Spraying contractors and farm-equipment dealers need a crop-spraying hexacopter that treats small plots where a tractor crushes the crop or can't go. A crew of two carries it in a pick-up with its chemicals, sets it up beside the field, and flies it many times a day. Setting up and packing need no tools and leave no loose parts. Spray mist settles on everything, and the outside is rinsed every evening. Crews refill the tank and change packs between flights, so both must be easy to reach.

It sells at a middle price: cost matters, but less than a lost day in the season. We make 150 a year. We are a small machining and sheet-metal shop. We don't lay up or stock carbon plate, and any mould tool must be simple enough to pay at this volume.

Contractors already own their battery packs and standard quarter-turn flat-fan tips, and both must fit.

| Need | Target or limit |
|---|---|
| Spray load | 16 litres, 16 kg |
| Mass ready to fly, tank empty | 21.5 kg |
| Loaded hover | 5.3 kW at 44.4 V, for 0.16 h |
| Full thrust | at least twice the take-off weight |
| Across the blades, ready to fly | 2.7 m at most |
| Packed | 1.25 x 1.25 x 0.7 m at most |
| Swath | 3.5 m |
| Spraying out a full tank | within one flight |
| Clearance under the tank and its plumbing | 50 mm |
| Uneven landing | whole take-off weight on one side |
| Spray outlet caught in crop | 20 N sideways |
| Packs | two, 22.2 V, 22 Ah, 84 x 200 x 61 mm, 2.55 kg each, with anti-spark plugs for 400 A peak |

---

**What the rotors must lift**

My weight estimate is 4.8 kg for the hub, 6.0 for the outer arms, 3.2 for the rotors, 1.5 for the legs, 2.9 for the tank and spray gear, 0.9 for avionics and 5.1 for the packs: 24.4 kg. With 16 kg of liquid that is 40.4 kg, or 396 N. Each rotor lifts 66 N in a loaded hover. I size the arms for 150 N a rotor, which gives 900 N in all.

**Rotor diameter, squeezed from both sides**

Hover power falls as diameter grows. The packs hold 2 x 22.2 V x 22 Ah = 977 Wh, and 5.3 kW for 0.16 h takes 848 Wh. A 26 inch rotor would need about 5.3 x 30/26 = 6.1 kW, which drains everything the packs hold. A 34 inch rotor just fits within 2.7 m, but its longer arms pack to about 1.27 m. I take bought 30 inch folding blades. The motors stand 815 mm from the centre, which leaves 53 mm between blade tips.

Hover takes 2.5 N m at 2,600 rpm and full power 5.7 N m at 3,900. A 75 x 22 mm outer-rotor motor gives 3.3 N m rated and 6.6 peak, so it drives the blades directly. A stainless 6001 bearing takes the lift and a 6901 steadies the shaft. The bell's crown is open between eight spokes to cool the windings. The pod below is closed but for a 2 mm drain, and its controller is screwed against the metal roof.

At full speed an 80 g blade pulls 0.08 kg x 0.15 m x (408 rad/s)² = 2 kN. Its steel sleeve is therefore held at both ends, between a 7075 yoke and a bridge.

**Packing 2.4 m into a pick-up**

Arms that fold down would be simple, but the rotor guard ends 507 mm beyond the fold and the arm is only 468 mm above the ground. I fold them sideways, all the same way round, by 115 degrees. The pods then lie within a circle of about 1.13 m.

At full thrust the fold sees 150 N x 435 mm = 65 N m. A screwed collar would hold that, but it needs several turns with gritty threads, six times a set-up. I use a cam lever on an M5 swing bolt. It goes 12 degrees past centre, and a spring leaf catches its tail.

The bolt pulls an estimated 1.8 kN at 64 mm from the hinge pin. The split's pads end 25 mm from the pin, so they are pressed with 1.8 x 64/25 = 4.6 kN. Their outer edges are 22.5 mm above and below the arm's axis, so the split opens only at about 100 N m. Below about 1.1 kN of bolt pull, 65 N m would open it. Four conical washers in series under the bolt's head are squeezed by 0.4 mm at 1.8 kN, so the pull falls to 1.1 kN only after about 0.16 mm of wear. Two washers would allow just 0.08 mm.

The hinge halves are milled from 7075. The arms are bought carbon tube, 40 x 37 mm. At the hub socket's mouth the bending stress is 150 N x 577 mm / 1,683 mm³ = 51 MPa. Aluminium tube of that size would add about 0.75 kg.

**A hub without carbon plate**

Two laser-cut plates of 2 mm 6061-T6, held 46 mm apart, grip the six arm sockets between them. Bent 5052 panels close the sides, with foam tape behind them. The canopy is vacuum-formed ASA, which needs only a one-sided tool.

Each leg's four screws pass through both plates and two braces. If one side lands first, two legs carry 198 N each. At the socket's mouth that gives 198 N x 142 mm = 28 N m, or 46 MPa in the 25 x 22 mm carbon leg. A skid standing on its ends sees 198 N x 151 mm = 30 N m, or 111 MPa in its 20 x 18 mm carbon tube.

**Tank, packs and plumbing between the legs**

Hung close under the hub, the tank would take the room that the packs need. Clamped to the legs, it carries them in a well on its top, and they slide out at the rear. The filler stands ahead of the hub, where a can reaches it. Liquid and packs pull 470 N at full thrust, or 59 N on each of eight M5 inserts.

The tank is rotationally moulded HDPE with 3 mm walls, because a blow mould wouldn't pay at 150 a year. Its sizes hold only to 1 %, so the clamps have slots and the battery tray has large holes.

**Four nozzles without a boom**

A separate boom is one more thing to fold and to catch in crop. I hang a nozzle under each side and rear rotor instead. The outer two are 1.63 m apart, and their 110 degree fans reach about 4.5 m across from 1 m up. Four 015 tips pass about 2.4 L/min at 3 bar. The bought diaphragm pump gives 5 L/min.

The drop rods are 16 mm aluminium tube. Beside the slot where the hose enters, 20 N x 238 mm gives about 36 MPa. Anti-drip valves close when pressure falls.

**Power across a moving fold**

Each arm takes 19 A in hover and 62 A at full power. Two silicone supply leads and a signal lead run inside the tubes. Moulded guides take them over the fold 21 mm from the pin, where 115 degrees draw 43 mm. Waves in the leads store the slack.

The distribution board has an 80 A fuse for each arm, which isn't drawn. There is no main fuse, since it would stop all six rotors at once. Pulling either battery plug cuts the supply, since the packs are in series.

**Assembly and service**

Each socket, stub tube and inner hinge is bonded and pinned first, then screwed between the plates. Legs, tank and skids follow. Outer arms are built on the bench with their motors and pinned on; drop rods are added next. The leads are then threaded and plugged in through the hub's hatch before deck and canopy close it. The blades go on after that.

In service the pod lid comes off with guard and drop rod still on it, which exposes the controller and its plugs. Turning the swing bolt takes up latch wear.

**Check against the brief**

- Spray load: met, about 16.9 litres below the filler by calculation, or 16.4 if moulded 1 % small. The first moulding must be measured.
- Empty mass: missed, 24.4 kg estimated against 21.5. Machined fittings and aluminium hub plates are the price of our shop. The hinges, arm sockets and pods must be milled thinner where their loads allow, which costs machine time. They weigh only about 3.3 kg together, so this will save just part of the 2.9 kg.
- Loaded hover: to be tested. The ideal power at this mass is about 3.0 kW, so 5.3 kW needs about 57 % overall efficiency.
- Thrust: 900/396 = 2.3 on paper, to be tested. The controllers hold 60 A steadily and 80 A for 10 s, so full thrust is for seconds only. The arms then draw 6 x 62 = 372 A, near the plugs' 400 A peak, which must be measured with the packs nearly flat.
- Across the blades: met, 2 x 815 + 762 mm = 2.39 m against 2.7.
- Packed: met, 1.13 m across against 1.25 and 0.63 m high against 0.7.
- Tool-free packing: met. Levers and straps stay attached. Latches and leads must still be cycled through a season's folding.
- Swath: to be tested, since rotor wash shapes it.
- Spraying out: about 6.7 minutes at rated tip flow, against 9.6 in the air; to be tested with the pump.
- Clearance: 55 mm under the outlet elbow with the tank empty; its sag when full is to be tested.
- Uneven landing: the leg has ample strength at 46 MPa and the skid at 111, against some 400 for carbon tube; the joints are to be tested.
- Caught outlet: the rod has ample strength at 36 MPa against a yield of 240; the plastic nozzle is to be tested.
- Packs and tips: met at nominal size. The tray and the quarter-turn caps take them. The tray's lip pads stand exactly 200 mm apart, so contractors' packs must be tried, and the pads thinned if they bind.
- Mist and rinsing: to be tested. The windings are exposed, and their protective coating has yet to be specified.
- Cost: not costed. Parts, machine hours and mould tools must be priced for 150 a year.

Two weak spots remain. The latch depends on a correctly set bolt, and the tank's moulded-in inserts need a proving run before we commit to the tool.

An arm that works loose in flight can bring the aircraft down, so the latch needs a gauge that shows, with the lever shut, that the bolt's pull is safely above 1.1 kN. How to read it must still be worked out: the shut lever covers the washers, and they move only 0.16 mm between 1.8 and 1.1 kN. We won't release the aircraft until the latch has its gauge and is tested.

The model that follows has neither the lighter parts nor the latch's gauge yet. Since thinner parts won't save the full 2.9 kg, could you work with a heavier aircraft?

design.py (build123d, millimetres) builds the pieces and their assembly, and ends with product, the parts list, where each made piece names the folder of its shop programs. Its other words: bodies: what moves as one, the first standing still; joins: how the copies of a body hold; joints: a tree, each at 0 in the pose drawn; stops: copies that meet at the end of a range; springs: their two ends; cables: drawn only; order: each copy with the way it comes from, and how far; show: about six seconds of the product at work; slings: cloth or cord fast to two bodies; limbs: a latch, tab or flap that bends as part of its piece; carries: the load of its use; yearly: how many are made in a year; spec: the ratings, loads, sizes and flows of such a product; drives: what moves each axis; tools: tool points with their payload; balances: it walks, flies, swims or balances. Part 1 of 5:

FILE: design.py
"""AviSpray-16: a 16 litre crop-spraying hexacopter with side-folding arms. The nose points to -y."""

import functools
from math import acos, asin, atan2, cos, degrees, hypot, radians, sin, tan

from build123d import *


# ---------------------------------------------------------------- skeleton
MOTOR_R, FOLD_R, ARM_Z = 815, 380, 468
ARM_ANGLES = range(0, 360, 60)
SPRAYING = range(4)  # the side and rear arms carry nozzles
ROTOR_D = 762
BOND, SLIP, LEAD_IN = 0.3, 0.1, 0.5  # play of a ground tube in a bonded seat and in a clamp, and the chamfer at a seat's mouth
SQUEEZED, FOAM_SQUEEZED = 0.8, 0.7  # what is left of a flat seal's thickness
CLEAR = {3: 3.4, 4: 4.5, 5: 5.5, 6: 6.4, 8: 8.4}  # clearance holes
PITCH, FINE_PITCH = {3: 0.5, 4: 0.7, 5: 0.8, 6: 1, 8: 1.25}, 1.5
DOWEL_D, DOWEL_DEPTH = 4, 4  # spring pins locate the sockets on the plates

# ---------------------------------------------------------------- hub
HUB_APOTHEM, HUB_GAP, PLATE_T, DECK_T = 177, 46, 2, 2
HUB_FLOOR, HUB_ROOF = ARM_Z - HUB_GAP / 2, ARM_Z + HUB_GAP / 2
HUB_UNDER, DECK_Z = HUB_FLOOR - PLATE_T, HUB_ROOF + PLATE_T
DECK_APOTHEM, HATCH_APOTHEM = 112, 95
DECK_SLOT_X, DECK_SLOT = 48, (16, 112)
BETWEEN_ARMS = (30, 150, 210, 330)
PILLAR_R, POST_R, SPACER_D = 102, 162, 6
NOSE_POST_X = 18
LEAD_HOLE, LEAD_HOLE_D, LEAD_D, LEAD_Z, COAX_HOLE_D = (113, 113), 20, 11, 478, 6
PROBE_LEAD_HOLE, SMALL_HOLE_D, THIN_LEAD_D = (88, 30), 8, 3
TAIL_HOLE, TAIL_HOLE_D, TAIL_LEADS = (0, 108), 16, [(3.4, 0, 4), (0, -3.8, 3), (-3.8, 0, 3), (0, 3.8, 3)]  # where each lead passes the grommet, and its size
VENT_HOLE = (-88, 30)
PANEL_APOTHEM, PANEL_T, PANEL_BEND_R, PANEL_PLAY = 176.5, 1.5, 1.5, 0.2
PANEL_HALF = PANEL_APOTHEM * tan(radians(15))
PANEL_HORN, PANEL_NOTCH_R = 16, 26.5  # where a panel ends, from the arm's axis
PANEL_FOOT, PANEL_SCREW, PANEL_RELIEF, CLINCH_D = (48, 13), (10, 8), (1.5, 4), 4.2
TAPE_T, TAPE_PROUD, TAPE_WINDOW = 1.5, 0.6, (60, 30)  # foam tape behind each panel presses on both plates and on the sockets' collars
CANOPY_SEAL = (175, 179, 5)  # from apothem to apothem, height; the skirt squeezes it by 30 %

CANOPY_Z, CANOPY_APOTHEM, CANOPY_WALL, CANOPY_DRAFT = HUB_ROOF + 0.5, 180, 2, 3
LEDGE = 24  # height of the skirt
CANOPY_TIERS = [(144, LEDGE), (139, 30), (130, 30), (123, 42)]  # radius, height
CANOPY_TOP = 56
LEDGE_Z = CANOPY_Z + LEDGE
STIFFENER_R, STIFFENER_T, STIFFENER_ARC = (149, 171), 2, (146, 248)  # under the ledge, where it carries the masts: radii, thickness, start and span
STIFFENER_Z = LEDGE_Z - CANOPY_WALL - STIFFENER_T
POST_L = STIFFENER_Z - DECK_Z

CAMERA, CAMERA_Z, LAMP_X, LAMP_D, LENS_D = (100, 40, 22), 465, 34.5, 19, 20
CAMERA_SCREW_X, CAMERA_LEAD_D = 25, 10
RADAR, RADAR_Y, RADAR_Z = (60, 60, 16), -184, 521
BRACKET_W, BRACKET_T, BRACKET_TOP, BRACKET_FOOT, RADAR_PLATE_T = 54, 3, 562, 32, 2
BRACKET_SCREW_X, BRACKET_SCREW_Z, RADAR_SCREW_Z, RADAR_PLATE_Z = 19, 556, 506, 496
MAST_X, MAST_D, MAST_BORE, MAST_L, MAST_SEAT, PUCK_Z, PUCK_D = 157, 8, 6, 77, 11, 610, 63
ANTENNA_AT, ANTENNA_LEAN, ANTENNA_STEM = (153, -42), 17, 9
HOLDER_OUTLINE, HOLDER_W, HOLDER_SCREWS = [(-13, 0), (23, 0), (27, -18), (18, -36), (0, -36), (-13, -20)], 16, (-9, 15)

BOARD_APOTHEM, BOARD_T, BOARD_LIFT, BOARD_SCREW_R = 72, 2.4, 7, 74
BOARD_Z = HUB_FLOOR + BOARD_LIFT
BOARD_TOP = BOARD_Z + BOARD_T
CONTROLLER_PAD = (44, 68, 4)
XT90_R, XT90_PITCH, XT30_Y, XT30_PITCH = 58, 10.9, 68, 5  # where the sockets' pins stand
TERMINAL_AT, TERMINAL, LUG_T, LUG_L = (18, -8), (16, 9), 2.5, 32  # the plus terminal, which the minus one mirrors; across, height
LEAD_HEADING = degrees(atan2(LEAD_HOLE[1] - TERMINAL_AT[1], LEAD_HOLE[0] - TERMINAL_AT[0]))
SENSOR, SENSOR_REACH, SENSOR_PORT = (26, 12), 108, (9, 7)  # the current sensor round the plus lead: across, length; from the terminal; its socket

# ---------------------------------------------------------------- arms
TUBE_D, TUBE_BORE = 40, 37
TUBE_SEAT = (TUBE_D + BOND) / 2
SOCKET_R, SOCKET_L, SOCKET_LIP, SOCKET_FLAT_L = 126, 112, 2, 55
SOCKET_SCREWS, SOCKET_SCREW_Y, SOCKET_THREAD, SOCKET_COLLAR, SOCKET_DOWEL_Y = (4, 44), 18, 8.5, 8, 11.5
SOCKET_BORE, SOCKET_WAIST_R, SOCKET_PIN = 36, 21.8, 87
SLEEVE_R, PAD_Y, PAD_Z = 22.5, 25, 9
PIN_PITCH, PIN_RISE, PIN_THREAD = 11, 5.5, 7  # the four screws that pin a sleeve to its tube
HINGE_L, HINGE_SHOULDER, HINGE_WAY, HINGE_PINS, HINGE_RIM = 72, 12, TUBE_BORE, 40, (1, 5)  # the rim at the outer half's end: height, length
# The split's faces bear only at top and bottom, between the pin and the arm's axis, where the latch has the leverage to keep them shut.
WAY_CHAMFER, SPLIT_RELIEF = 1, (-6, 0.5)  # the relief on the latch's side: from where, how deep
ARM_LEAD_D, SIGNAL_D, LANE, HARNESS_Z = 4.5, 2.5, 4, -7  # an arm's two supply leads lie a lane to each side of its signal lead
HARNESS = [(-1, ARM_LEAD_D), (0, SIGNAL_D), (1, ARM_LEAD_D)]
GUIDE_SLOT, GUIDE_WALL, GUIDE_SUNK, GUIDE_CORE = (12, 24), 1.5, 0.6, (10, 2.2, 4)  # the slot passes the arm's power plug; the core behind the bell mouth
FOLD = 115  # as far as the next arm lets a pod come
KNUCKLE_Y, KNUCKLE_R, KNUCKLE_Z, KNUCKLE_BLOCK = -31, 7.5, 12, 16
KNUCKLE_NOTCH = KNUCKLE_R / tan(radians((180 - FOLD) / 2))  # the notches' corners meet when folded
NOTCH_Y, HINGE_PIN_D, BUSH = -21, 8, (10, 9.5, 15, 1)  # bush: outside, length, flange, its thickness
FORK_Z = KNUCKLE_Z + BUSH[3] + 0.1
CUTTER_R = 5.2  # inside corners of milled outlines

# The latch is a cam lever on a swing bolt. The bolt hangs in the inner half's ears and drops into the outer half's lug, behind which the cam goes past centre.
# Four conical washers in series keep the bolt's pull; turning the bolt takes up wear. A leaf catches the lever's tail.
BOLT_Y, BOLT_M, BOLT_L, ANCHOR_X, CAM_X, BARREL_D, BARREL_FLAT = 33, 5, 50, -22, 17.5, 10, 4
BOLT_SPRING = (5.3, 11, 1.45)  # each washer is 1.55 high when free
BOLT_FLOAT = 0.3  # with the latch shut the lock nut stands off the anchor, so that the washers can follow wear
BOLT_WASHERS, BOLT_POCKET = 4, (-28.3, 12, 1.3)  # a pocket in the pad lets the washers swing: where, diameter, depth
BOLT_HEAD_X = ANCHOR_X - BARREL_FLAT - BOLT_WASHERS * BOLT_SPRING[2]
WASHER_CORNER = (ANCHOR_X - BOLT_HEAD_X, BOLT_SPRING[1] / 2)
BOLT_SWING = degrees(asin((BOLT_Y - PAD_Y + BOLT_POCKET[2]) / hypot(*WASHER_CORNER)) - atan2(WASHER_CORNER[1], WASHER_CORNER[0]))  # until the washers meet the pad
LUG_Z, LUG_Y, LUG_ROOT, LUG_SLOT, LUG_FLOOR, EAR_Y, EARS_L, EAR_BLEND = 11, 39, 23, 6.2, 29, 41, 32, 8
CAM_R, CAM_W, CAM_THROW, PAST_CENTRE, DISH_R = 9, 18, 2.5, 12, 14  # the lug is dished, so that the cam can't roll out of it
CAM_CENTRE = (-CAM_THROW * cos(radians(PAST_CENTRE)), -CAM_THROW * sin(radians(PAST_CENTRE)))
LATCH_L, LATCH_T, LATCH_WEB, LATCH_SLOT, LATCH_NECK, LATCH_HEEL = 84, 12, 5.8, 5.5, 27, (2.5, 3)  # the heel: how far past the barrel, radius
LATCH_BACK, LATCH_FORK_Z = BOLT_Y - SLEEVE_R, LATCH_T / 2 + 0.15
LATCH_OPEN = 2 * degrees(atan2(LATCH_BACK - LATCH_HEEL[1], LATCH_HEEL[0]))  # until the heel meets the sleeve
TOOTH_L, TOOTH_PLAY = 3.3, 1.2
LEAF_T, LEAF_W, LEAF_R, LEAF_FOOT, LEAF_SCREWS, LEAF_TOP, LEAF_FLARE, LEAF_GIVE = 0.4, 12, 1.6, -47, (-52, -60), 48, (6, 35), 9  # the flare: length, angle
LEAF_X, LEAF_ROOT = CAM_X - LATCH_L - 1 - LEAF_T, PAD_Y + LEAF_R + LEAF_T
LATCH_SLACK, LATCH_LAID = 105, 45  # the lever lets the bolt swing out, and is then laid back
LEAF_WINDOW = (BOLT_Y + BOLT_SPRING[1] / 2, BOLT_Y + LATCH_BACK + TOOTH_PLAY, LATCH_WEB + TOOTH_PLAY)  # from, to, width
STUB_L = FOLD_R - HINGE_SHOULDER - SOCKET_R - SOCKET_LIP

# ---------------------------------------------------------------- pod and motor, from the rotor's axis at the height of the arm's
POD_R, POD_TOP, POD_BOTTOM, POD_NECK, POD_BLEND = 39, 8, -17.5, -58, 20
POD_SLEEVE, POD_SHOULDER, POD_PINS = (-92, -44), -60, -78
POD_ROOM_R, POD_CEILING, POD_WALL, POD_BOSS_R, LID_SCREW_R, NECK_SCREW = 36.5, 4, -56, 3.6, 33, (-28.5, 24.2)
NECK_ROOM, ESC_SEAT, POD_ALCOVE = 45, (-46.5, -24.5), (36, 11.5)  # the neck's width inside; the controller's seat, from and to; the room for the grommet: width, top
POD_WAY_D, POD_WAY_Z, POD_EYE_D = 24, -3, 24  # the way passes the arm's power plug
LID_THREAD, GUARD_THREAD, MOTOR_THREAD = 8, 7, 10
POD_CROWN_PIN_X, POD_DIP, ARM_STRAP = -72.5, (10, 1), (10, 1.6)  # a dip to each side of the crown's screws: width, depth; the strap's width, and its thickness when wound up
PHASE_Y, PHASE_TURN, PHASE_SLOT, PHASE_D, PHASE_PITCH = 31.5, 25, (20, 7.5), 4, 5
BULLET, BULLET_PIN, BULLET_HEADING, PHASE_EXIT_Y = (6, 12, 7), (4, 8), 114, -14  # a phase connector in its sleeve: across, socket's length, plug's; its pin; how they lie
OUTER_L = MOTOR_R + POD_SHOULDER - FOLD_R - HINGE_SHOULDER
LID_T, LID_BOSS_R, LID_BOSS_Z, GUARD_SCREW_R, ARM_LAMP, ARM_LAMP_X = 2.5, 17, -26.5, 13.5, (20, 50, 9), -38
LID_Z = POD_BOTTOM - LID_T
LAMP_WAY, LAMP_HOLE_D, LAMP_GROOVE = [(-34, -14), (-17, -25)], 6, (3, 1.2)  # the lamp's leads leave its collar and pass under the controller in a groove: width, depth
DRAIN, DRAIN_D, ACCESS_D = (30, 12), 2, 6.5
LIMITER, ROD_PILOT = (3.2, 4.5), (8, 3)  # steel sleeves take the screws' force through the guard; the rod socket's seat in the lid
GUARD_R, GUARD_T, GUARD_TOP, GUARD_LEAN, GUARD_SPAN = 64.5, 3, 45, 2, 64
GUARD_BARS, GUARD_BAR, GUARD_SPOKE = (-60, -30, 0, 30, 60), [(0, -3), (2.3, -1.5), (2.3, 1.5), (0, 3), (-2.3, 1.5), (-2.3, -1.5)], 15
GUARD_Z = LID_BOSS_Z - GUARD_T
# The controller is screwed up against the pod's neck, which sheds its heat into the rotor's wash.
ESC, ESC_X, ESC_Z, ESC_SCREWS, ESC_SUNK = (66, 40, 18), -21, POD_BOTTOM + 0.5, [(-35.5, 14), (-35.5, -14)], (6.4, 3)
ESC_TOP = ESC_Z + ESC[2]
BELL_R, BELL_BORE_R, BELL_RIM, BELL_CEILING, BELL_TOP = 42.5, 41.3, 9, 37, 45
# The crown is open between its spokes, which fling the air out. It comes in under the bell's rim and passes the windings; none is drawn through the pod or past the bearings.
BELL_RECESS, BELL_SPOKES, SPOKE, WINDOW_R = (19, 39), 8, (3.5, 5.5), 4.2  # spoke: width, height
CARRIER_Z, CARRIER_TOP, CARRIER_FOOT_R, MOTOR_SCREW_R = 7, 36, 28.5, 20.5
LIGHTENING_D, LIGHTENING_DEPTH = 9, (26, 17)  # blind from below, and from above over the threads
STATOR_R, STATOR_BORE_R, STATOR_Z, STATOR_L, SLOTS = 37.5, 27, 13.5, 22, 36
AIR_GAP, MAGNET_T, MAGNET_L, MAGNETS = 0.4, 2, 25, 42
SHAFT_D, SHAFT_HEAD, SHAFT_Z = 12, (16, 3), 7.3
LOWER_BEARING, UPPER_BEARING = (12, 17.1, 17.7, 28, 8), (12, 15.8, 16.4, 24, 6)  # 6001 and 6901: the rings' diameters, width
# The bearings are sealed, stainless and C3: their fits take at most 0.010 of its 0.011 to 0.025. Retaining compound holds the outer rings when the aluminium is warm.
LOWER_SEAT, UPPER_SEAT, JOURNAL_D = LOWER_BEARING[3] - 0.008, UPPER_BEARING[3] - 0.008, SHAFT_D + 0.005
UPPER_BEARING_Z = CARRIER_TOP - UPPER_BEARING[4]
SPACER_Z = CARRIER_Z + LOWER_BEARING[4]
RETAINER_T = 2
PIVOT_X, ROOT_R, ROOT_T, THRUST_WASHER = 24, 12, 9, (8.2, 22, 1)
# A blade pulls 2 kN on a sleeve that is seated in yoke and bridge, and that its bolt and lock nut clamp solid between them. A wave washer gives the blade its friction.
PIVOT_D, PIVOT_SEAT, BRIDGE_SEAT, PIVOT_PLAY, WAVE_WASHER, WAVE_SEAT = 8, 3, 1.5, 0.3, (8.4, 16, 0.5), (16.5, 0.4)
YOKE_T, YOKE_BLOCK, YOKE_BORE, YOKE_SCREW, BRIDGE_T, BOLT_WASHER = 7, (19, 34), 14, (4.5, 13), 4, (5.3, 10, 1)
ROOT_Z = YOKE_T + PIVOT_PLAY + THRUST_WASHER[2]
BRIDGE_Z = ROOT_Z + ROOT_T + THRUST_WASHER[2]
BLOCK_CORNER = (YOKE_BLOCK[0] / 2 - PIVOT_X, YOKE_BLOCK[1] / 2)
BLADE_SWING = degrees(atan2(BLOCK_CORNER[1], BLOCK_CORNER[0]) - asin(ROOT_R / hypot(*BLOCK_CORNER)))
# A 30 x 9 inch blade: distance from the pivot, chord, thickness, twist
BLADE_ROWS = [(20, 21, 7, 0), (42, 30, 7, 10), (72, 50, 6.5, 19), (110, 62, 6, 16), (165, 60, 5, 11), (225, 52, 4, 8.5),
              (285, 41, 3, 7), (330, 29, 2.2, 6), (ROTOR_D / 2 - PIVOT_X, 13, 1.4, 5.5)]
AEROFOIL = [(0.5, 0), (0.4, 0.4), (0.15, 0.62), (-0.2, 0.45), (-0.46, 0.1), (-0.5, -0.04), (-0.45, -0.1), (-0.2, -0.2), (0.15, -0.36), (0.42, -0.28)]

# ---------------------------------------------------------------- legs, along their axis from the hub's underside
LEG_X, LEG_Y, LEG_SPLAY, LEG_D, LEG_BORE = 121, 75, 20, 25, 22
SKID_D, SKID_BORE, SKID_L, FOOT_D, FOOT_L, FOOT_END = 20, 18, 452, 29, 115, 4
LEG_REACH = (HUB_UNDER - FOOT_D / 2) / cos(radians(LEG_SPLAY))
FITTING_D = 30
LEG_SOCKET_L, LEG_SEAT, LEG_PIN, LEG_SLIT = 42, 7, 17, (1, 20)
LEG_FLANGE, LEG_SCREW, LEG_THREAD = (31, 52, 12), (7, 20), 16
BRACE_T = 7  # each pair of a leg's screws passes a brace and both plates, which take the leg's moment as a couple
CLAMP_AT, CLAMP_L, CLAMP_D, CLAMP_PINS = 225, 38, 33, 12
CLAMP_EAR, EAR_X, SLIT = (9, 12), 20.5, 1.5
CLAMP_PAD, CLAMP_WING, WING_FROM, CLAMP_SCREW = 18, (72, 5), -7, (26, 5)
# The tank's sizes hold to 1 %. The wings' slots take 1.5 mm lengthwise, and 5.5 along the leaning legs, which is 1.9 a side across; the tray's holes take 1.5.
WING_SLOT, WING_WASHER, TRAY_HOLE_D, TRAY_WASHER, UNIT_HOLE_D = (16, 8), (5.3, 15, 2), 7, (4.3, 12, 1.6), 5
TEE_H, TEE_W, TEE_L, TEE_SEAT, TEE_SHOULDER, TEE_SLIT_Z = 45, 26, 44, 13, 10, 17
TEE_SCREW_Y, TEE_SCREWS, TEE_PIN = 17, (24, 37), (5, 19)
LEG_L = LEG_REACH - LEG_SEAT - TEE_SEAT

# ---------------------------------------------------------------- tank
TANK_WALL, TANK_ROUND, TANK_COVE = 3, 6, 3
# The inserts are moulded in. The wall closes round each neck and behind its hexagon, so that an M5 bears 1.5 kN and 7 N m; what is screwed on bears on their faces.
INSERTS, INSERT_NECK, INSERT_ROUND, INSERT_PROUD, TRAY_LIFT = {4: (10, 11), 5: (12, 13)}, (2, 5.5), 2, 0.5, 1.5  # across flats and length, by thread; the neck, from and to
TANK_TOP, TANK_BOTTOM, TANK_HALF = 302, 124, 180
TANK_BACK = 225  # leaves 16.9 litres below the foot of the filler
NECK_Y, NOSE_R, NOSE_TOP, NECK_D, NECK_TOP = -235, 65, 290, 100, 326
COLLAR_TOP, COLLAR_BORE, NECK_BORE, NECK_SPIGOT = 305, 86, 80, 8  # the threaded neck is spin-welded into the tank's collar
SPOUT_Y, SPOUT_D, SPOUT_BORE, ELBOW_Z, OUTLET_GASKET = -78, 33, 12, 102, (13, 32, 2)
SPOUT_Z = ELBOW_Z + SQUEEZED * OUTLET_GASKET[2]
SPOUT_PITCH, SPOUT_THREAD_END, SPOUT_HOLE = 2, 119, 22  # the spout is spin-welded into the tank's floor
WELL_HALF, WELL_Y, WELL_Z, RIDGE_Y, RIDGE_Z = 103, -120, 283, (-5, 90), 307
NICHE_HALF, NICHE_Y, NICHE_Z = 54, -165, 216
PUMP_BAY_Y, PUMP_BAY_Z = 123, 160
CHIN, KEEL = (NICHE_Y, 170), (-105, TANK_BOTTOM)  # the lower front slope: y, z
CAP_D, CAP_Z, CAP_TOP, CAP_FLUTES, CAP_PITCH = 118, 309, 336, 12, 6
CAP_FLUTE_D, CAP_FLUTE_DEPTH, CAP_RELIEF, CAP_GASKET = 20, 2, 7, (90, 101, 3)  # 70 N squeeze the foam gasket, which takes 2 N m
CAP_CEILING = NECK_TOP + FOAM_SQUEEZED * CAP_GASKET[2]
BASKET_SEAT, BASKET_T = 88, 1  # the basket hangs in a recess, inside the gasket
TRAY, TRAY_T, TRAY_SCREW = (192, 236), 2, (84, 111)
TRAY_LIP, TRAY_RELIEF, LIP_PAD = (140, 14), 3, (130, 8, 2)  # a padded lip at each end stops the packs
TRAY_Z = WELL_Z + TRAY_LIFT
BATTERY, BATTERY_X, BATTERY_Y, BATTERY_RIBS = (84, 200, 61), 45, 20, (11, 7)  # the flutes in its front: how many, pitch
LIP_Y = BATTERY[1] / 2 + LIP_PAD[2]
MAT = (76, 180, 1)  # keeps a strapped battery from sliding
BATTERY_Z = TRAY_Z + TRAY_T + MAT[2]
STRAP_W, STRAP_T, STRAP_Y = 20, 1.2, (-50, 50)
PLUG_Z, PLUG, PLUG_POLE = 24, (44, 26, 20), 11  # the battery's plug: height above the pack's base, size, half its leads' pitch
PROBE_AT, PROBE_HOLE_D, PROBE_TIP = (0, -101), 16, TANK_BOTTOM + TANK_WALL + 3  # reaches the sump beside the outlet
PUMP_Y, PUMP_SCREWS, PUMP_AXIS, PUMP_IN_X, PUMP_OUT = 170, [(x, y) for x in (-15, 35) for y in (-32, 32)], -27, -70, (-44, 40)
PUMP_Z = PUMP_BAY_Z - INSERT_PROUD
TERRAIN_Y, TERRAIN_SCREW_X = 55, 43
STRAINER_AT, OUTLET_Z, OUTLET_X = (-109, PUMP_Y, 88), 65, -32
SUCTION_D, SUCTION_BORE, NIPPLE_D, RISER_D = 12, 8, 8.4, 10
PORT_D, PORT_DEPTH, PORT_PLUG_L = 8, 6, 12  # the sealed M8 plugs of the pump and of the tank's sensors
MANIFOLD_Y, HOSE_Z, COUPLER_R, HOSE_CLIPS = 146, 433, 746, (270, 520)

# ---------------------------------------------------------------- drop rods and nozzles
ROD_D, ROD_WALL, ROD_L, ROD_SLOT, ROD_SLOT_Z = 16, 1.5, 202, (7.5, 30), 150
NOZZLE_Z, FERRULE_SEAT, ROD_FLANGE_T = 216, 12, 3
NOZZLE_R, OUTLET_R, NOZZLE_SEAM, NOZZLE_END, SPIGOT = 9, 5.2, -33, -49, (14, 9)
OUTLET_HEX, FITTING_M, FITTING = (13, 5), 6, (10.5, 15)  # the outlet goes into the body in any of six ways: across flats, depth
VALVE_Z, VALVE_SEAT, VALVE_HEAD, VALVE_D, VALVE_LIFT = -18, 25, 13, 24, 1
DIAPHRAGM, NOZZLE_GASKET, SCREEN_FLANGE, PLUNGER_HEAD = (23.6, 1), (7, 17.8, 2), (12.4, 0.9), (12, 3)
VALVE_BEAD = VALVE_SEAT + SQUEEZED * DIAPHRAGM[1]  # a narrow bead in the cap squeezes the diaphragm's rim
VALVE_SPRING = dict(wire=0.8, outer=8, fitted_length=9)  # 11 N, which 0.7 bar lifts
NOZZLE_CAP_Z, NOZZLE_CAP_FLOOR, TIP_D, TIP_FLATS = -37, -53, 12, 8  # the standard flat fan tip
TIP_FLANGE = (15, NOZZLE_END - SQUEEZED * NOZZLE_GASKET[2] - NOZZLE_CAP_FLOOR)
BAYONET_R, BAYONET_W, BAYONET_Z, BAYONET_DETENT = 11, 4, (-44, -41), 0.4  # the lugs for the standard quarter-turn cap
MOULD_DRAFT, SPIGOT_RUN_OUT = 1, 2.5


# ---------------------------------------------------------------- turned outlines: radius, height
def cylinder(bore_r, r, z0, z1, edge=0.3):
    """The half section of a ring whose outer edges are chamfered."""
    return [(bore_r, z0), (r - edge, z0), (r, z0 + edge), (r, z1 - edge), (r - edge, z1), (bore_r, z1)]


def headed_pin(d, head_d, half_grip, groove_d, groove_w):
    """A pin with a head above its grip and the groove of an E-clip below."""
    r, under = d / 2 - 0.015, -half_grip - 0.1
    return [(0, under - 2.6), (r - 0.5, under - 2.6), (r, under - 2.1), (r, under - groove_w), (groove_d / 2, under - groove_w), (groove_d / 2, under), (r, under),
            (r, half_grip), (head_d / 2, half_grip), (head_d / 2, half_grip + 1.3), (head_d / 2 - 0.5, half_grip + 1.8), (0, half_grip + 1.8)]


SOCKET_TURNED = [(18.5, 0), (31.5, 0), (32, 0.5), (32, SOCKET_COLLAR), (SOCKET_WAIST_R, SOCKET_COLLAR), (SOCKET_WAIST_R, SOCKET_SCREWS[1] - SOCKET_COLLAR / 2),
                 (32, SOCKET_SCREWS[1] - SOCKET_COLLAR / 2), (32, SOCKET_SCREWS[1] + SOCKET_COLLAR / 2), (26, SOCKET_SCREWS[1] + SOCKET_COLLAR / 2), (26, 55), (23, 62), (23, SOCKET_L - 0.5),
                 (22.5, SOCKET_L), (TUBE_SEAT + 0.6, SOCKET_L), (TUBE_SEAT, SOCKET_L - 0.6), (TUBE_SEAT, SOCKET_LIP), (SOCKET_BORE / 2, SOCKET_LIP), (SOCKET_BORE / 2, 0.5)]
HINGE_PIN_TURNED = headed_pin(HINGE_PIN_D, 12, SLEEVE_R, 6, 0.8)
LATCH_PIN_TURNED, CAM_PIN_TURNED = (cylinder(0, BARREL_D / 2 - 0.02, -half, half, 0.5) for half in (LUG_Z, CAM_W / 2))
CARRIER_TURNED = [(LOWER_BEARING[3] / 2 + 0.4, CARRIER_Z), (CARRIER_FOOT_R - 0.4, CARRIER_Z), (CARRIER_FOOT_R, CARRIER_Z + 0.4), (CARRIER_FOOT_R, STATOR_Z),
                  (STATOR_BORE_R - 0.02, STATOR_Z), (STATOR_BORE_R - 0.02, CARRIER_TOP - 0.5), (STATOR_BORE_R - 0.5, CARRIER_TOP), (UPPER_BEARING[3] / 2 + 0.4, CARRIER_TOP),
                  (UPPER_SEAT / 2, CARRIER_TOP - 0.4), (UPPER_SEAT / 2, UPPER_BEARING_Z - 1), (12.7, UPPER_BEARING_Z - 2), (12.7, SPACER_Z),
                  (LOWER_SEAT / 2, SPACER_Z), (LOWER_SEAT / 2, CARRIER_Z + 0.4)]
BELL_TURNED = [(BELL_BORE_R + 0.4, BELL_RIM), (BELL_R, BELL_RIM), (BELL_R, BELL_TOP - 1), (BELL_R - 1, BELL_TOP), (SHAFT_D / 2 + 0.5, BELL_TOP), (SHAFT_D / 2, BELL_TOP - 0.5),
               (SHAFT_D / 2, BELL_CEILING), (BELL_BORE_R, BELL_CEILING), (BELL_BORE_R, BELL_RIM + 0.4)]
SHAFT_THREAD = 12
SHAFT_TURNED = [(2.5, SHAFT_Z), (SHAFT_D / 2 - 0.5, SHAFT_Z), (JOURNAL_D / 2, SHAFT_Z + 0.5), (JOURNAL_D / 2, BELL_CEILING), (SHAFT_D / 2 + 0.02, BELL_CEILING + 0.5),
                (SHAFT_D / 2 + 0.02, BELL_TOP), (SHAFT_HEAD[0] / 2 - 0.02, BELL_TOP), (SHAFT_HEAD[0] / 2 - 0.02, BELL_TOP + SHAFT_HEAD[1] - 0.5),
                (SHAFT_HEAD[0] / 2 - 0.5, BELL_TOP + SHAFT_HEAD[1]), (0, BELL_TOP + SHAFT_HEAD[1]), (0, SHAFT_Z + SHAFT_THREAD + 4.3), (2.1, SHAFT_Z + SHAFT_THREAD + 3),
                (2.1, SHAFT_Z + SHAFT_THREAD), (2.5, SHAFT_Z + SHAFT_THREAD)]
SPACER_TURNED = cylinder(6.1, 7.75, SPACER_Z, UPPER_BEARING_Z)
RETAINER_TURNED = cylinder(CLEAR[5] / 2, 7.9, CARRIER_Z - RETAINER_T, CARRIER_Z)
BLADE_SLEEVE_TURNED = cylinder(2.55, PIVOT_D / 2 - 0.015, YOKE_T - PIVOT_SEAT, BRIDGE_Z + BRIDGE_SEAT)
POST_TURNED = cylinder(1.5, SPACER_D / 2, 0, POST_L)
PILLAR_TURNED = cylinder(0, SPACER_D / 2, 0, HUB_GAP)
PILLAR_THREAD = 9
MAST_STUD, STUD_RELIEF = 9, 2
MAST_FOOT_TURNED = [(2.25, -MAST_STUD), (3.3, -MAST_STUD), (4, 0.7 - MAST_STUD), (4, -STUD_RELIEF), (3.15, -STUD_RELIEF), (3.15, 0), (11, 0), (11, 2.5), (7, 4), (5.5, 6), (5.5, 35.5), (5, 36),
                    ((MAST_D + BOND) / 2, 36), ((MAST_D + BOND) / 2, MAST_SEAT), (2.25, MAST_SEAT)]
MAST_HEAD_SEAT = LEDGE_Z + MAST_SEAT + MAST_L - PUCK_Z
MAST_HEAD_TURNED = [((MAST_D + BOND) / 2, -16), (5, -16), (5.5, -15.5), (5.5, -5), (10.5, -1.5), (10.5, 0), (2.25, 0), (2.25, MAST_HEAD_SEAT), ((MAST_D + BOND) / 2, MAST_HEAD_SEAT)]
ROD_SEAT = NOZZLE_Z + FERRULE_SEAT + ROD_L - ARM_Z - GUARD_Z
PILOT_R, PILOT_TOP = ROD_PILOT[0] / 2 - 0.03, GUARD_T + ROD_PILOT[1] - 0.5
ROD_SOCKET_TURNED = [((ROD_D + SLIP) / 2 + 0.4, -46), (9.6, -46), (10, -45.6), (10, -ROD_FLANGE_T), (LID_BOSS_R - 0.3, -ROD_FLANGE_T), (LID_BOSS_R, 0.3 - ROD_FLANGE_T), (LID_BOSS_R, 0),
                     (PILOT_R, 0), (PILOT_R, PILOT_TOP - 0.5), (PILOT_R - 0.5, PILOT_TOP), (0, PILOT_TOP), (0, ROD_SEAT), ((ROD_D + SLIP) / 2, ROD_SEAT), ((ROD_D + SLIP) / 2, -45.6)]
FERRULE_TURNED = [(SPIGOT[0] / 2, SPIGOT_RUN_OUT), (SPIGOT[0] / 2 + 0.2, SPIGOT_RUN_OUT), (SPIGOT[0] / 2 + 0.2, 0), (9, 0), (9.3, 0.3), (9.3, 28.7), (9, 29),
                  ((ROD_D + SLIP) / 2 + 0.4, 29), ((ROD_D + SLIP) / 2, 28.6), ((ROD_D + SLIP) / 2, FERRULE_SEAT), (SPIGOT[0] / 2, FERRULE_SEAT)]
PLUNGER_TURNED = [(0, 0), (PLUNGER_HEAD[0] / 2 - 0.5, 0), (PLUNGER_HEAD[0] / 2, 0.5), (PLUNGER_HEAD[0] / 2, PLUNGER_HEAD[1]), (2.9, PLUNGER_HEAD[1]), (2.9, 8.5), (2.4, 9), (0, 9)]
NECK_TURNED = [(NECK_BORE / 2, COLLAR_TOP - NECK_SPIGOT), (COLLAR_BORE / 2 - 0.6, COLLAR_TOP - NECK_SPIGOT), (COLLAR_BORE / 2 - 0.1, COLLAR_TOP - NECK_SPIGOT + 1),
               (COLLAR_BORE / 2 - 0.1, COLLAR_TOP), (NECK_D / 2, COLLAR_TOP), (NECK_D / 2, NECK_TOP - 0.5), (NECK_D / 2 - 0.5, NECK_TOP),
               (BASKET_SEAT / 2, NECK_TOP), (BASKET_SEAT / 2, NECK_TOP - BASKET_T), (NECK_BORE / 2, NECK_TOP - BASKET_T)]
SPOUT_TURNED = [(SPOUT_BORE / 2, SPOUT_Z), (SPOUT_D / 2 - 1, SPOUT_Z), (SPOUT_D / 2, SPOUT_Z + 1), (SPOUT_D / 2, TANK_BOTTOM - 2), (SPOUT_D / 2 + 2, TANK_BOTTOM - 2), (SPOUT_D / 2 + 2, TANK_BOTTOM),
                (SPOUT_HOLE / 2 - 0.1, TANK_BOTTOM), (SPOUT_HOLE / 2 - 0.1, TANK_BOTTOM + TANK_WALL - 0.5), (SPOUT_HOLE / 2 - 0.6, TANK_BOTTOM + TANK_WALL), (SPOUT_BORE / 2, TANK_BOTTOM + TANK_WALL)]
CAP_TURNED = [(NECK_D / 2 + 1, CAP_Z), (CAP_D / 2 - 1, CAP_Z), (CAP_D / 2, CAP_Z + 1), (CAP_D / 2, 330), (CAP_D / 2 - 2, 332), (48, 332), (42, 334), (20, CAP_TOP),
              (8, CAP_TOP), (8, CAP_TOP + 2), (4, CAP_TOP + 2),
              (4, CAP_CEILING), (NECK_D / 2 + 0.3, CAP_CEILING), (NECK_D / 2 + 0.3, CAP_CEILING - CAP_RELIEF), (NECK_D / 2, CAP_CEILING - CAP_RELIEF), (NECK_D / 2, CAP_Z + 1)]

UP = (Align.CENTER, Align.CENTER, Align.MIN)
DOWN = (Align.CENTER, Align.CENTER, Align.MAX)


# ---------------------------------------------------------------- helpers
def spun(x, y, angle):
    a = radians(angle)
    return (x * cos(a) - y * sin(a), x * sin(a) + y * cos(a))


def four(x, y):
    return [(x, y), (-x, y), (-x, -y), (x, -y)]


def ring_of(r, angles):
    return [spun(r, 0, a) for a in angles]


def aim(point, way):
    """A place at point whose z axis looks along way."""
    return Location(Plane(point, z_dir=way))


def outline(points, plane=Plane.XY, rounds=None):
    """A polygon on a plane; rounds gives the radii of corners by their number."""
    with BuildSketch(plane) as sketch:
        Polygon(*points, align=None)
        for k, r in (rounds or {}).items():
            fillet(sketch.vertices().sort_by_distance((*points[k], 0))[0], r)
    return sketch.sketch


def turn(points, at=Plane.XY):
    """Adds the body of revolution of a half section about the plane's normal."""
    return revolve(outline(points, Plane(at.origin, x_dir=at.x_dir, z_dir=-at.y_dir)), Axis(at.origin, at.z_dir))


def hollow(points, at=Plane.XY):
    """Cuts the body of revolution of a half section."""
    return revolve(outline(points, Plane(at.origin, x_dir=at.x_dir, z_dir=-at.y_dir)), Axis(at.origin, at.z_dir), mode=Mode.SUBTRACT)


def drill(places, d, depth):
    """Cuts holes that run from each place down its z axis."""
    with Locations(*places):
        Cylinder(d / 2, depth, align=DOWN, mode=Mode.SUBTRACT)


def tap(places, m, depth):
    """Cuts blind tapped holes: the thread, then the tap drill's run-out and point."""
    core = (m - PITCH[m]) / 2
    with Locations(*places):
        Cylinder(m / 2, depth, align=DOWN, mode=Mode.SUBTRACT)
        Cylinder(core, depth + 2 * PITCH[m], align=DOWN, mode=Mode.SUBTRACT)
        with Locations((0, 0, -depth - 2 * PITCH[m])):
            Cone(0, core, 0.36 * core, align=DOWN, mode=Mode.SUBTRACT)


def lead_in(places, d, size=LEAD_IN):
    """Chamfers the mouths of holes."""
    with Locations(*places):
        Cone(d / 2 - 1, d / 2 + size, size + 1, align=DOWN, mode=Mode.SUBTRACT)


def flare(plane, half, length):
    """Chamfers the mouth of a fork. The plane's x axis points out of the mouth, its y axis across the gap."""
    extrude(outline([(0, -half - LEAD_IN), (0, half + LEAD_IN), (-2 * LEAD_IN, half - LEAD_IN), (-2 * LEAD_IN, LEAD_IN - half)], plane), length / 2, both=True, mode=Mode.SUBTRACT)


def on(z, points, way=1):
    """Places on the level z that look up (1) or down (-1)."""
    return [aim((x, y, z), (0, 0, way)) for x, y in points]


def dodecagon(apothem, corner, z=0):
    with BuildSketch(Plane.XY.offset(z)) as sketch:
        RegularPolygon(apothem, 12, major_radius=False, rotation=15)
        fillet(sketch.vertices(), corner)
    return sketch.sketch


def sleeve_section(x, pads):
    """An arm sleeve across its tube: a round with flat pads. pads gives half the width of each by its side."""
    with BuildSketch(Plane.YZ.offset(x)) as sketch:
        Circle(SLEEVE_R)
        for side, half in pads.items():
            y, z = spun(SLEEVE_R, 0, degrees(atan2(half, PAD_Y) + acos(SLEEVE_R / hypot(PAD_Y, half))))
            Polygon(*[(side * u, side * v) for u, v in ((y, -z), (PAD_Y, -half), (PAD_Y, half), (y, z))], align=None)
    return sketch.sketch


def tube_pins(x, side, pitch=PIN_PITCH):
    """Seats of the four screws that pin a sleeve to its tube."""
    return [aim((x + dx, side * PAD_Y, z), (0, side, 0)) for dx in (0, pitch) for z in (PIN_RISE, -PIN_RISE)]


ALONG_X = Rot(0, 90, 0)
SOCKET_HOLES = [spun(SOCKET_R + x, y, a) for a in ARM_ANGLES for x in SOCKET_SCREWS for y in (SOCKET_SCREW_Y, -SOCKET_SCREW_Y)]
LEG_HOLES = [(x + dx, y + dy) for x, y in four(LEG_X, LEG_Y) for dx, dy in four(*LEG_SCREW)]
SOCKET_DOWELS = list(zip(SOCKET_SCREWS, (SOCKET_DOWEL_Y, -SOCKET_DOWEL_Y)))
SOCKET_DOWEL_HOLES = [spun(SOCKET_R + x, y, a) for a in ARM_ANGLES for x, y in SOCKET_DOWELS]
LEG_DOWELS = [(0, LEG_SCREW[1]), (0, -LEG_SCREW[1])]
LEG_DOWEL_HOLES = [(x, y + dy) for x, y in four(LEG_X, LEG_Y) for _, dy in LEG_DOWELS]
LEAD_HOLES, TERMINALS = ([(side * x, y) for side in (1, -1)] for x, y in (LEAD_HOLE, TERMINAL_AT))
PANELS = [Rot(0, 0, a) * Pos(0, -PANEL_APOTHEM, HUB_FLOOR) for a in ARM_ANGLES]
PANEL_NUTS = on(PANEL_T, [(x, PANEL_SCREW[1]) for x in (PANEL_SCREW[0], -PANEL_SCREW[0])])
PANEL_HOLES = [spun(x, PANEL_SCREW[1] - PANEL_APOTHEM, a) for a in ARM_ANGLES for x in (PANEL_SCREW[0], -PANEL_SCREW[0])]
PILLAR_HOLES = ring_of(PILLAR_R, BETWEEN_ARMS)
POST_HOLES = ring_of(POST_R, BETWEEN_ARMS) + [(NOSE_POST_X, -POST_R), (-NOSE_POST_X, -POST_R)]
BOARD_HOLES = ring_of(BOARD_SCREW_R, BETWEEN_ARMS)
COAX_HOLES = [(side * ANTENNA_AT[0], ANTENNA_AT[1]) for side in (1, -1)]
HOLDER_HOLES = [(side * (ANTENNA_AT[0] + x), ANTENNA_AT[1]) for side in (1, -1) for x in HOLDER_SCREWS]
MANIFOLD_HOLES = [(16, MANIFOLD_Y), (-16, MANIFOLD_Y)]
MAST_HOLES = [(MAST_X, 0), (-MAST_X, 0)]
RADAR_LEAD_HOLE, RADAR_LEAD_Z, RADAR_LEAD_D, GROMMET_ROOM = (0, -POST_R), 536, SMALL_HOLE_D, 13
GUARD_HOLES, MOTOR_HOLES = (ring_of(r, (45, 135, 225, 315)) for r in (GUARD_SCREW_R, MOTOR_SCREW_R))
LID_HOLES = ring_of(LID_SCREW_R, (45, 315)) + [(NECK_SCREW[0], side * NECK_SCREW[1]) for side in (1, -1)]
LIGHTENING_HOLES = ring_of(MOTOR_SCREW_R, (15, 75, 105, 165, 195, 255, 285, 345))
PHASE_AT = Rot(0, 0, PHASE_TURN) * Pos(0, PHASE_Y, POD_CEILING)
POD_DIPS = [POD_CROWN_PIN_X + side * POD_DIP[0] for side in (1, -1)]
BOTH_PADS = {1: PAD_Z, -1: PAD_Z}
PIVOTS = [(PIVOT_X, 0), (-PIVOT_X, 0)]
SOCKET_SEATS = [aim((side * HUB_GAP / 2, y, z), (side, 0, 0)) for side in (1, -1) for y in (SOCKET_SCREW_Y, -SOCKET_SCREW_Y) for z in SOCKET_SCREWS]
SOCKET_DOWEL_SEATS = [aim((side * HUB_GAP / 2, y, z), (side, 0, 0)) for side in (1, -1) for z, y in SOCKET_DOWELS]
SOCKET_PINS = [aim((*spun(23, 0, a), SOCKET_PIN), (*spun(1, 0, a), 0)) for a in range(0, 360, 90)]
INNER_PINS, OUTER_PINS = tube_pins(-HINGE_PINS, -1, -PIN_PITCH), tube_pins(HINGE_PINS, -1)
LEAF_SEATS = [aim((x, PAD_Y, 0), (0, 1, 0)) for x in LEAF_SCREWS]
POD_PIN_SEATS = tube_pins(POD_PINS, 1) + tube_pins(POD_PINS, -1)
POD_CROWN_PINS = [aim((POD_CROWN_PIN_X, 0, side * SLEEVE_R), (0, 0, side)) for side in (1, -1)]
LEG_TOP = Rot(0, LEG_SPLAY, 0)  # the hub's underside, seen from a leg
EAR_Z = (CLAMP_L - CLAMP_EAR[0]) / 2
EAR_SEATS = [aim((EAR_X, -CLAMP_EAR[1] / 2, z), (0, -1, 0)) for z in (EAR_Z, -EAR_Z)]
WING_SEATS = [aim((CLAMP_WING[1] - CLAMP_PAD, y, CLAMP_SCREW[1]), (1, 0, 0)) for y in (CLAMP_SCREW[0], -CLAMP_SCREW[0])]
TEE_SEATS = [aim((TEE_W / 2, y, z), (1, 0, 0)) for y, z in [(y, z) for y in (TEE_SCREW_Y, -TEE_SCREW_Y) for z in TEE_SCREWS] + [(0, 0)]]
TEE_PINS = [aim((x, y, TEE_PIN[1]), (0, y, 0)) for x, y in four(TEE_PIN[0], TEE_L / 2)]
LEGS = [Pos(x, y, HUB_UNDER) * Rot(0, 0, 0 if x > 0 else 180) * Rot(0, -LEG_SPLAY, 0) for x, y in four(LEG_X, LEG_Y)]
CLAMPS = [leg * Pos(0, 0, -CLAMP_AT) for leg in LEGS]


# ---------------------------------------------------------------- hub
def make_lower_plate():
    with BuildPart() as plate:
        extrude(dodecagon(HUB_APOTHEM, 5), PLATE_T)
        drill(on(PLATE_T, SOCKET_HOLES + LEG_HOLES), CLEAR[4], PLATE_T)
        drill(on(PLATE_T, PANEL_HOLES + PILLAR_HOLES + BOARD_HOLES + HOLDER_HOLES + MANIFOLD_HOLES), CLEAR[3], PLATE_T)
        drill(on(PLATE_T, COAX_HOLES), COAX_HOLE_D, PLATE_T)
        drill(on(PLATE_T, LEAD_HOLES), LEAD_HOLE_D, PLATE_T)
        drill(on(PLATE_T, [TAIL_HOLE]), TAIL_HOLE_D, PLATE_T)
        drill(on(PLATE_T, [PROBE_LEAD_HOLE, VENT_HOLE]), SMALL_HOLE_D, PLATE_T)
        drill(on(PLATE_T, SOCKET_DOWEL_HOLES + LEG_DOWEL_HOLES), DOWEL_D, PLATE_T)
    return plate.part


def make_upper_plate():
    with BuildPart() as plate:
        extrude(dodecagon(HUB_APOTHEM, 5), PLATE_T)
        extrude(dodecagon(HATCH_APOTHEM, 12), PLATE_T, mode=Mode.SUBTRACT)
        drill(on(PLATE_T, SOCKET_HOLES + LEG_HOLES), CLEAR[4], PLATE_T)
        drill(on(PLATE_T, PILLAR_HOLES + POST_HOLES), CLEAR[3], PLATE_T)
        drill(on(PLATE_T, SOCKET_DOWEL_HOLES), DOWEL_D, PLATE_T)
    return plate.part


def make_deck():
    with BuildPart() as deck:
        extrude(dodecagon(DECK_APOTHEM, 8), DECK_T)
        with BuildSketch():
            with GridLocations(2 * DECK_SLOT_X, 0, 2, 1):
                SlotOverall(DECK_SLOT[1], DECK_SLOT[0], rotation=90)
        extrude(amount=DECK_T, mode=Mode.SUBTRACT)
        drill(on(DECK_T, PILLAR_HOLES), CLEAR[3], DECK_T)
    return deck.part


BRACE_HOLES = [(LEG_SCREW[0], 0), (-LEG_SCREW[0], 0)]


def make_leg_brace():
    with BuildPart() as brace:
        with BuildSketch():
            SlotCenterToCenter(2 * LEG_SCREW[0], BRACE_T)
        extrude(amount=HUB_GAP)
        drill(on(HUB_GAP, BRACE_HOLES), CLEAR[4], HUB_GAP)
        drill(on(0, [(0, 0)], -1), DOWEL_D, DOWEL_DEPTH + 1)
    return brace.part


def panel_plan(outer, inner):
    """The plan of a layer of a panel, between two depths behind its face."""
    def edge(depth):
        return [(PANEL_HALF - depth * tan(radians(15)), depth), tuple(Vector(PANEL_HALF, 0) + Vector(*spun(PANEL_HALF - PANEL_HORN, depth, 30)))[:2]]
    half = edge(outer) + edge(inner)[::-1]
    return half + [(-x, y) for x, y in reversed(half)]


def notch_panel():
    """Notches each end of a panel round its arm socket."""
    x, y = spun(PANEL_HALF, 0, 30)
    with Locations(*[aim((side * (PANEL_HALF + x), y, HUB_GAP / 2), (*spun(0, 1, 30 * side), 0)) for side in (1, -1)]):
        Cylinder(PANEL_NOTCH_R, 10, mode=Mode.SUBTRACT)

def make_side_panel():
    outer_r = PANEL_BEND_R + PANEL_T
    foot = [(0, 0), (PANEL_FOOT[1], 0), (PANEL_FOOT[1], PANEL_T), (PANEL_T, PANEL_T), (PANEL_T, PANEL_RELIEF[1]), (0, PANEL_RELIEF[1])]
    with BuildPart() as panel:
        extrude(outline(panel_plan(0, PANEL_T), Plane.XY.offset(PANEL_PLAY), {0: outer_r, 7: outer_r, 3: PANEL_BEND_R, 4: PANEL_BEND_R}), HUB_GAP - 2 * PANEL_PLAY, dir=(0, 0, 1))
        Box(PANEL_FOOT[0] + 2 * PANEL_RELIEF[0], 10, PANEL_RELIEF[1], align=UP, mode=Mode.SUBTRACT)
        extrude(outline(foot, Plane.YZ, {0: outer_r, 3: PANEL_BEND_R}), PANEL_FOOT[0] / 2, both=True)
        notch_panel()
        drill(PANEL_NUTS, CLINCH_D, PANEL_T)
    return panel.part


def make_nose_panel():
    with BuildPart() as panel:
        add(make_side_panel())
        drill([aim((x, 0, CAMERA_Z - HUB_FLOOR), (0, -1, 0)) for x in (CAMERA_SCREW_X, -CAMERA_SCREW_X)], CLEAR[3], PANEL_T)
        drill([aim((0, 0, CAMERA_Z - HUB_FLOOR), (0, -1, 0))], CAMERA_LEAD_D, PANEL_T)
    return panel.part


def make_turned(points):
    with BuildPart() as piece:
        turn(points)
    return piece.part


def make_pillar():
    with BuildPart() as pillar:
        turn(PILLAR_TURNED)
        tap(on(HUB_GAP, [(0, 0)]) + on(0, [(0, 0)], -1), 3, PILLAR_THREAD)
    return pillar.part


def make_canopy_post():
    return make_turned(POST_TURNED)


def canopy_form(inset):
    """The canopy as a solid, its faces moved in by inset."""
    tiers = [(r - 0.5 * inset, z - inset) for r, z in CANOPY_TIERS]
    (foot_r, foot_z), (rim_r, rim_z), top = tiers[0], tiers[-1], CANOPY_TOP - inset
    dome_r = (rim_r ** 2 + (top - rim_z) ** 2) / (2 * (top - rim_z))
    with BuildPart() as form:
        extrude(dodecagon(CANOPY_APOTHEM - inset, 8 - inset), LEDGE - inset, taper=CANOPY_DRAFT)
        fillet(form.edges().group_by(Axis.Z)[-1], 4.5 - inset)
        with BuildSketch(Plane.XZ) as crown:
            with BuildLine():
                Polyline((0, top), (0, foot_z - 5), (foot_r + 6, foot_z - 5), (foot_r + 6, foot_z), *tiers)
                RadiusArc((rim_r, rim_z), (0, top), -dome_r)
            make_face()
            for k, point in enumerate(tiers):
                fillet(crown.vertices().sort_by_distance((*point, 0))[0], 5 - inset if k % 2 else 2.5 + inset)
        revolve(axis=Axis.Z)
    return form.part


def make_canopy():
    with BuildPart() as canopy:
        add(canopy_form(0))
        add(canopy_form(CANOPY_WALL), mode=Mode.SUBTRACT)
        drill(on(LEDGE + 1, POST_HOLES), CLEAR[3], 5)
        drill(on(LEDGE + 1, MAST_HOLES), CLEAR[8], 5)
        drill(on(LEDGE + 1, [RADAR_LEAD_HOLE]), RADAR_LEAD_D, 5)
    return canopy.part


def make_canopy_stiffener():
    (inner, outer), (start, span) = STIFFENER_R, STIFFENER_ARC
    with BuildPart() as stiffener:
        with BuildSketch():
            SlotArc(Edge.make_circle((inner + outer) / 2, start_angle=start, end_angle=start + span), outer - inner)
        extrude(amount=STIFFENER_T)
        drill(on(STIFFENER_T, POST_HOLES), CLEAR[3], STIFFENER_T)
        drill(on(STIFFENER_T, MAST_HOLES), CLEAR[8], STIFFENER_T)
        drill(on(STIFFENER_T, [RADAR_LEAD_HOLE]), RADAR_LEAD_D + 1.5, STIFFENER_T)  # for the grommet's lip
    return stiffener.part


def make_radar_bracket():
    t, high = BRACKET_T, BRACKET_TOP - LEDGE_Z
    with BuildPart() as bracket:
        extrude(outline([(0, 0), (BRACKET_FOOT, 0), (BRACKET_FOOT, t), (t, t), (t, high), (0, high)], Plane.YZ, {0: 2 * t, 3: t}), BRACKET_W / 2, both=True)
        fillet(bracket.edges().filter_by(Axis.Y).group_by(Axis.Z)[-1], 3)
        drill(on(t, [(x, -POST_R - RADAR_Y) for x in (NOSE_POST_X, -NOSE_POST_X)]), CLEAR[3], t)
        drill([aim((x, 0, BRACKET_SCREW_Z - LEDGE_Z), (0, -1, 0)) for x in (BRACKET_SCREW_X, -BRACKET_SCREW_X)], 3, t)
        drill([Pos(0, -POST_R - RADAR_Y, t)], GROMMET_ROOM, t)
        drill([aim((0, 0, RADAR_LEAD_Z - LEDGE_Z), (0, -1, 0))], RADAR_LEAD_D, t)
    return bracket.part


def make_radar_plate():
    with BuildPart() as plate:
        with BuildSketch():
            RectangleRounded(BRACKET_W, BRACKET_TOP - RADAR_PLATE_Z, 3, align=(Align.CENTER, Align.MIN))
            with Locations(*[(x, z - RADAR_PLATE_Z) for x in (BRACKET_SCREW_X, -BRACKET_SCREW_X) for z in (BRACKET_SCREW_Z, RADAR_SCREW_Z)]):
                Circle(CLEAR[3] / 2, mode=Mode.SUBTRACT)
            with Locations((0, RADAR_LEAD_Z - RADAR_PLATE_Z)):
                Circle(RADAR_LEAD_D / 2, mode=Mode.SUBTRACT)
        extrude(amount=RADAR_PLATE_T)
    return plate.part


def make_mast_foot():
    return make_turned(MAST_FOOT_TURNED)


def make_mast_head():
    return make_turned(MAST_HEAD_TURNED)


def make_antenna_holder():
    stem = Rot(0, -ANTENNA_LEAN, 0)
    with BuildPart() as holder:
        extrude(outline(HOLDER_OUTLINE, Plane.XZ, {2: 5, 3: 4, 4: 4, 5: 5}), HOLDER_W / 2, both=True)
        drill([stem * Pos(0, 0, -6)], ANTENNA_STEM, 50)
        drill([stem * Pos(0, 0, 3)], CLEAR[4], 10)
        with Locations(stem * Pos(0, 0, -24)):
            Box(6, 2 * HOLDER_W, 18, mode=Mode.SUBTRACT)
        drill(on(0, [(x, 0) for x in HOLDER_SCREWS]), 2.3, 11)
    return holder.part


def make_power_board():
    with BuildPart() as board:
        with BuildSketch():
            RegularPolygon(BOARD_APOTHEM, 6, major_radius=False, rotation=30)
            with Locations(*BOARD_HOLES):
                Circle(1.6, mode=Mode.SUBTRACT)
            with Locations(*TERMINALS):
                Circle(CLEAR[6] / 2, mode=Mode.SUBTRACT)
            with Locations(*[spun(XT90_R, side * XT90_PITCH / 2, a) for a in ARM_ANGLES for side in (1, -1)]):
                Circle(1.9, mode=Mode.SUBTRACT)
            with Locations(*four(XT30_PITCH / 2, XT30_Y)):
                Circle(0.9, mode=Mode.SUBTRACT)
        extrude(amount=BOARD_T)
    return board.part


def make_controller_pad():
    with BuildPart() as pad:
        with BuildSketch():
            RectangleRounded(*CONTROLLER_PAD[:2], 4)
        extrude(amount=CONTROLLER_PAD[2])
    return pad.part


# ---------------------------------------------------------------- arms
def make_arm_socket():
    with BuildPart() as socket:
        turn(SOCKET_TURNED)
        with GridLocations(HUB_GAP + 20, 0, 2, 1):
            Box(20, 70, SOCKET_FLAT_L, align=UP, mode=Mode.SUBTRACT)
        with GridLocations(0, HUB_GAP + 20, 1, 2):  # the inner collar is square
            Box(70, 20, SOCKET_COLLAR, align=UP, mode=Mode.SUBTRACT)
        tap(SOCKET_SEATS, 4, SOCKET_THREAD)
        drill(SOCKET_DOWEL_SEATS, DOWEL_D, DOWEL_DEPTH)
        drill(SOCKET_PINS, 3, 5)
    return socket.part
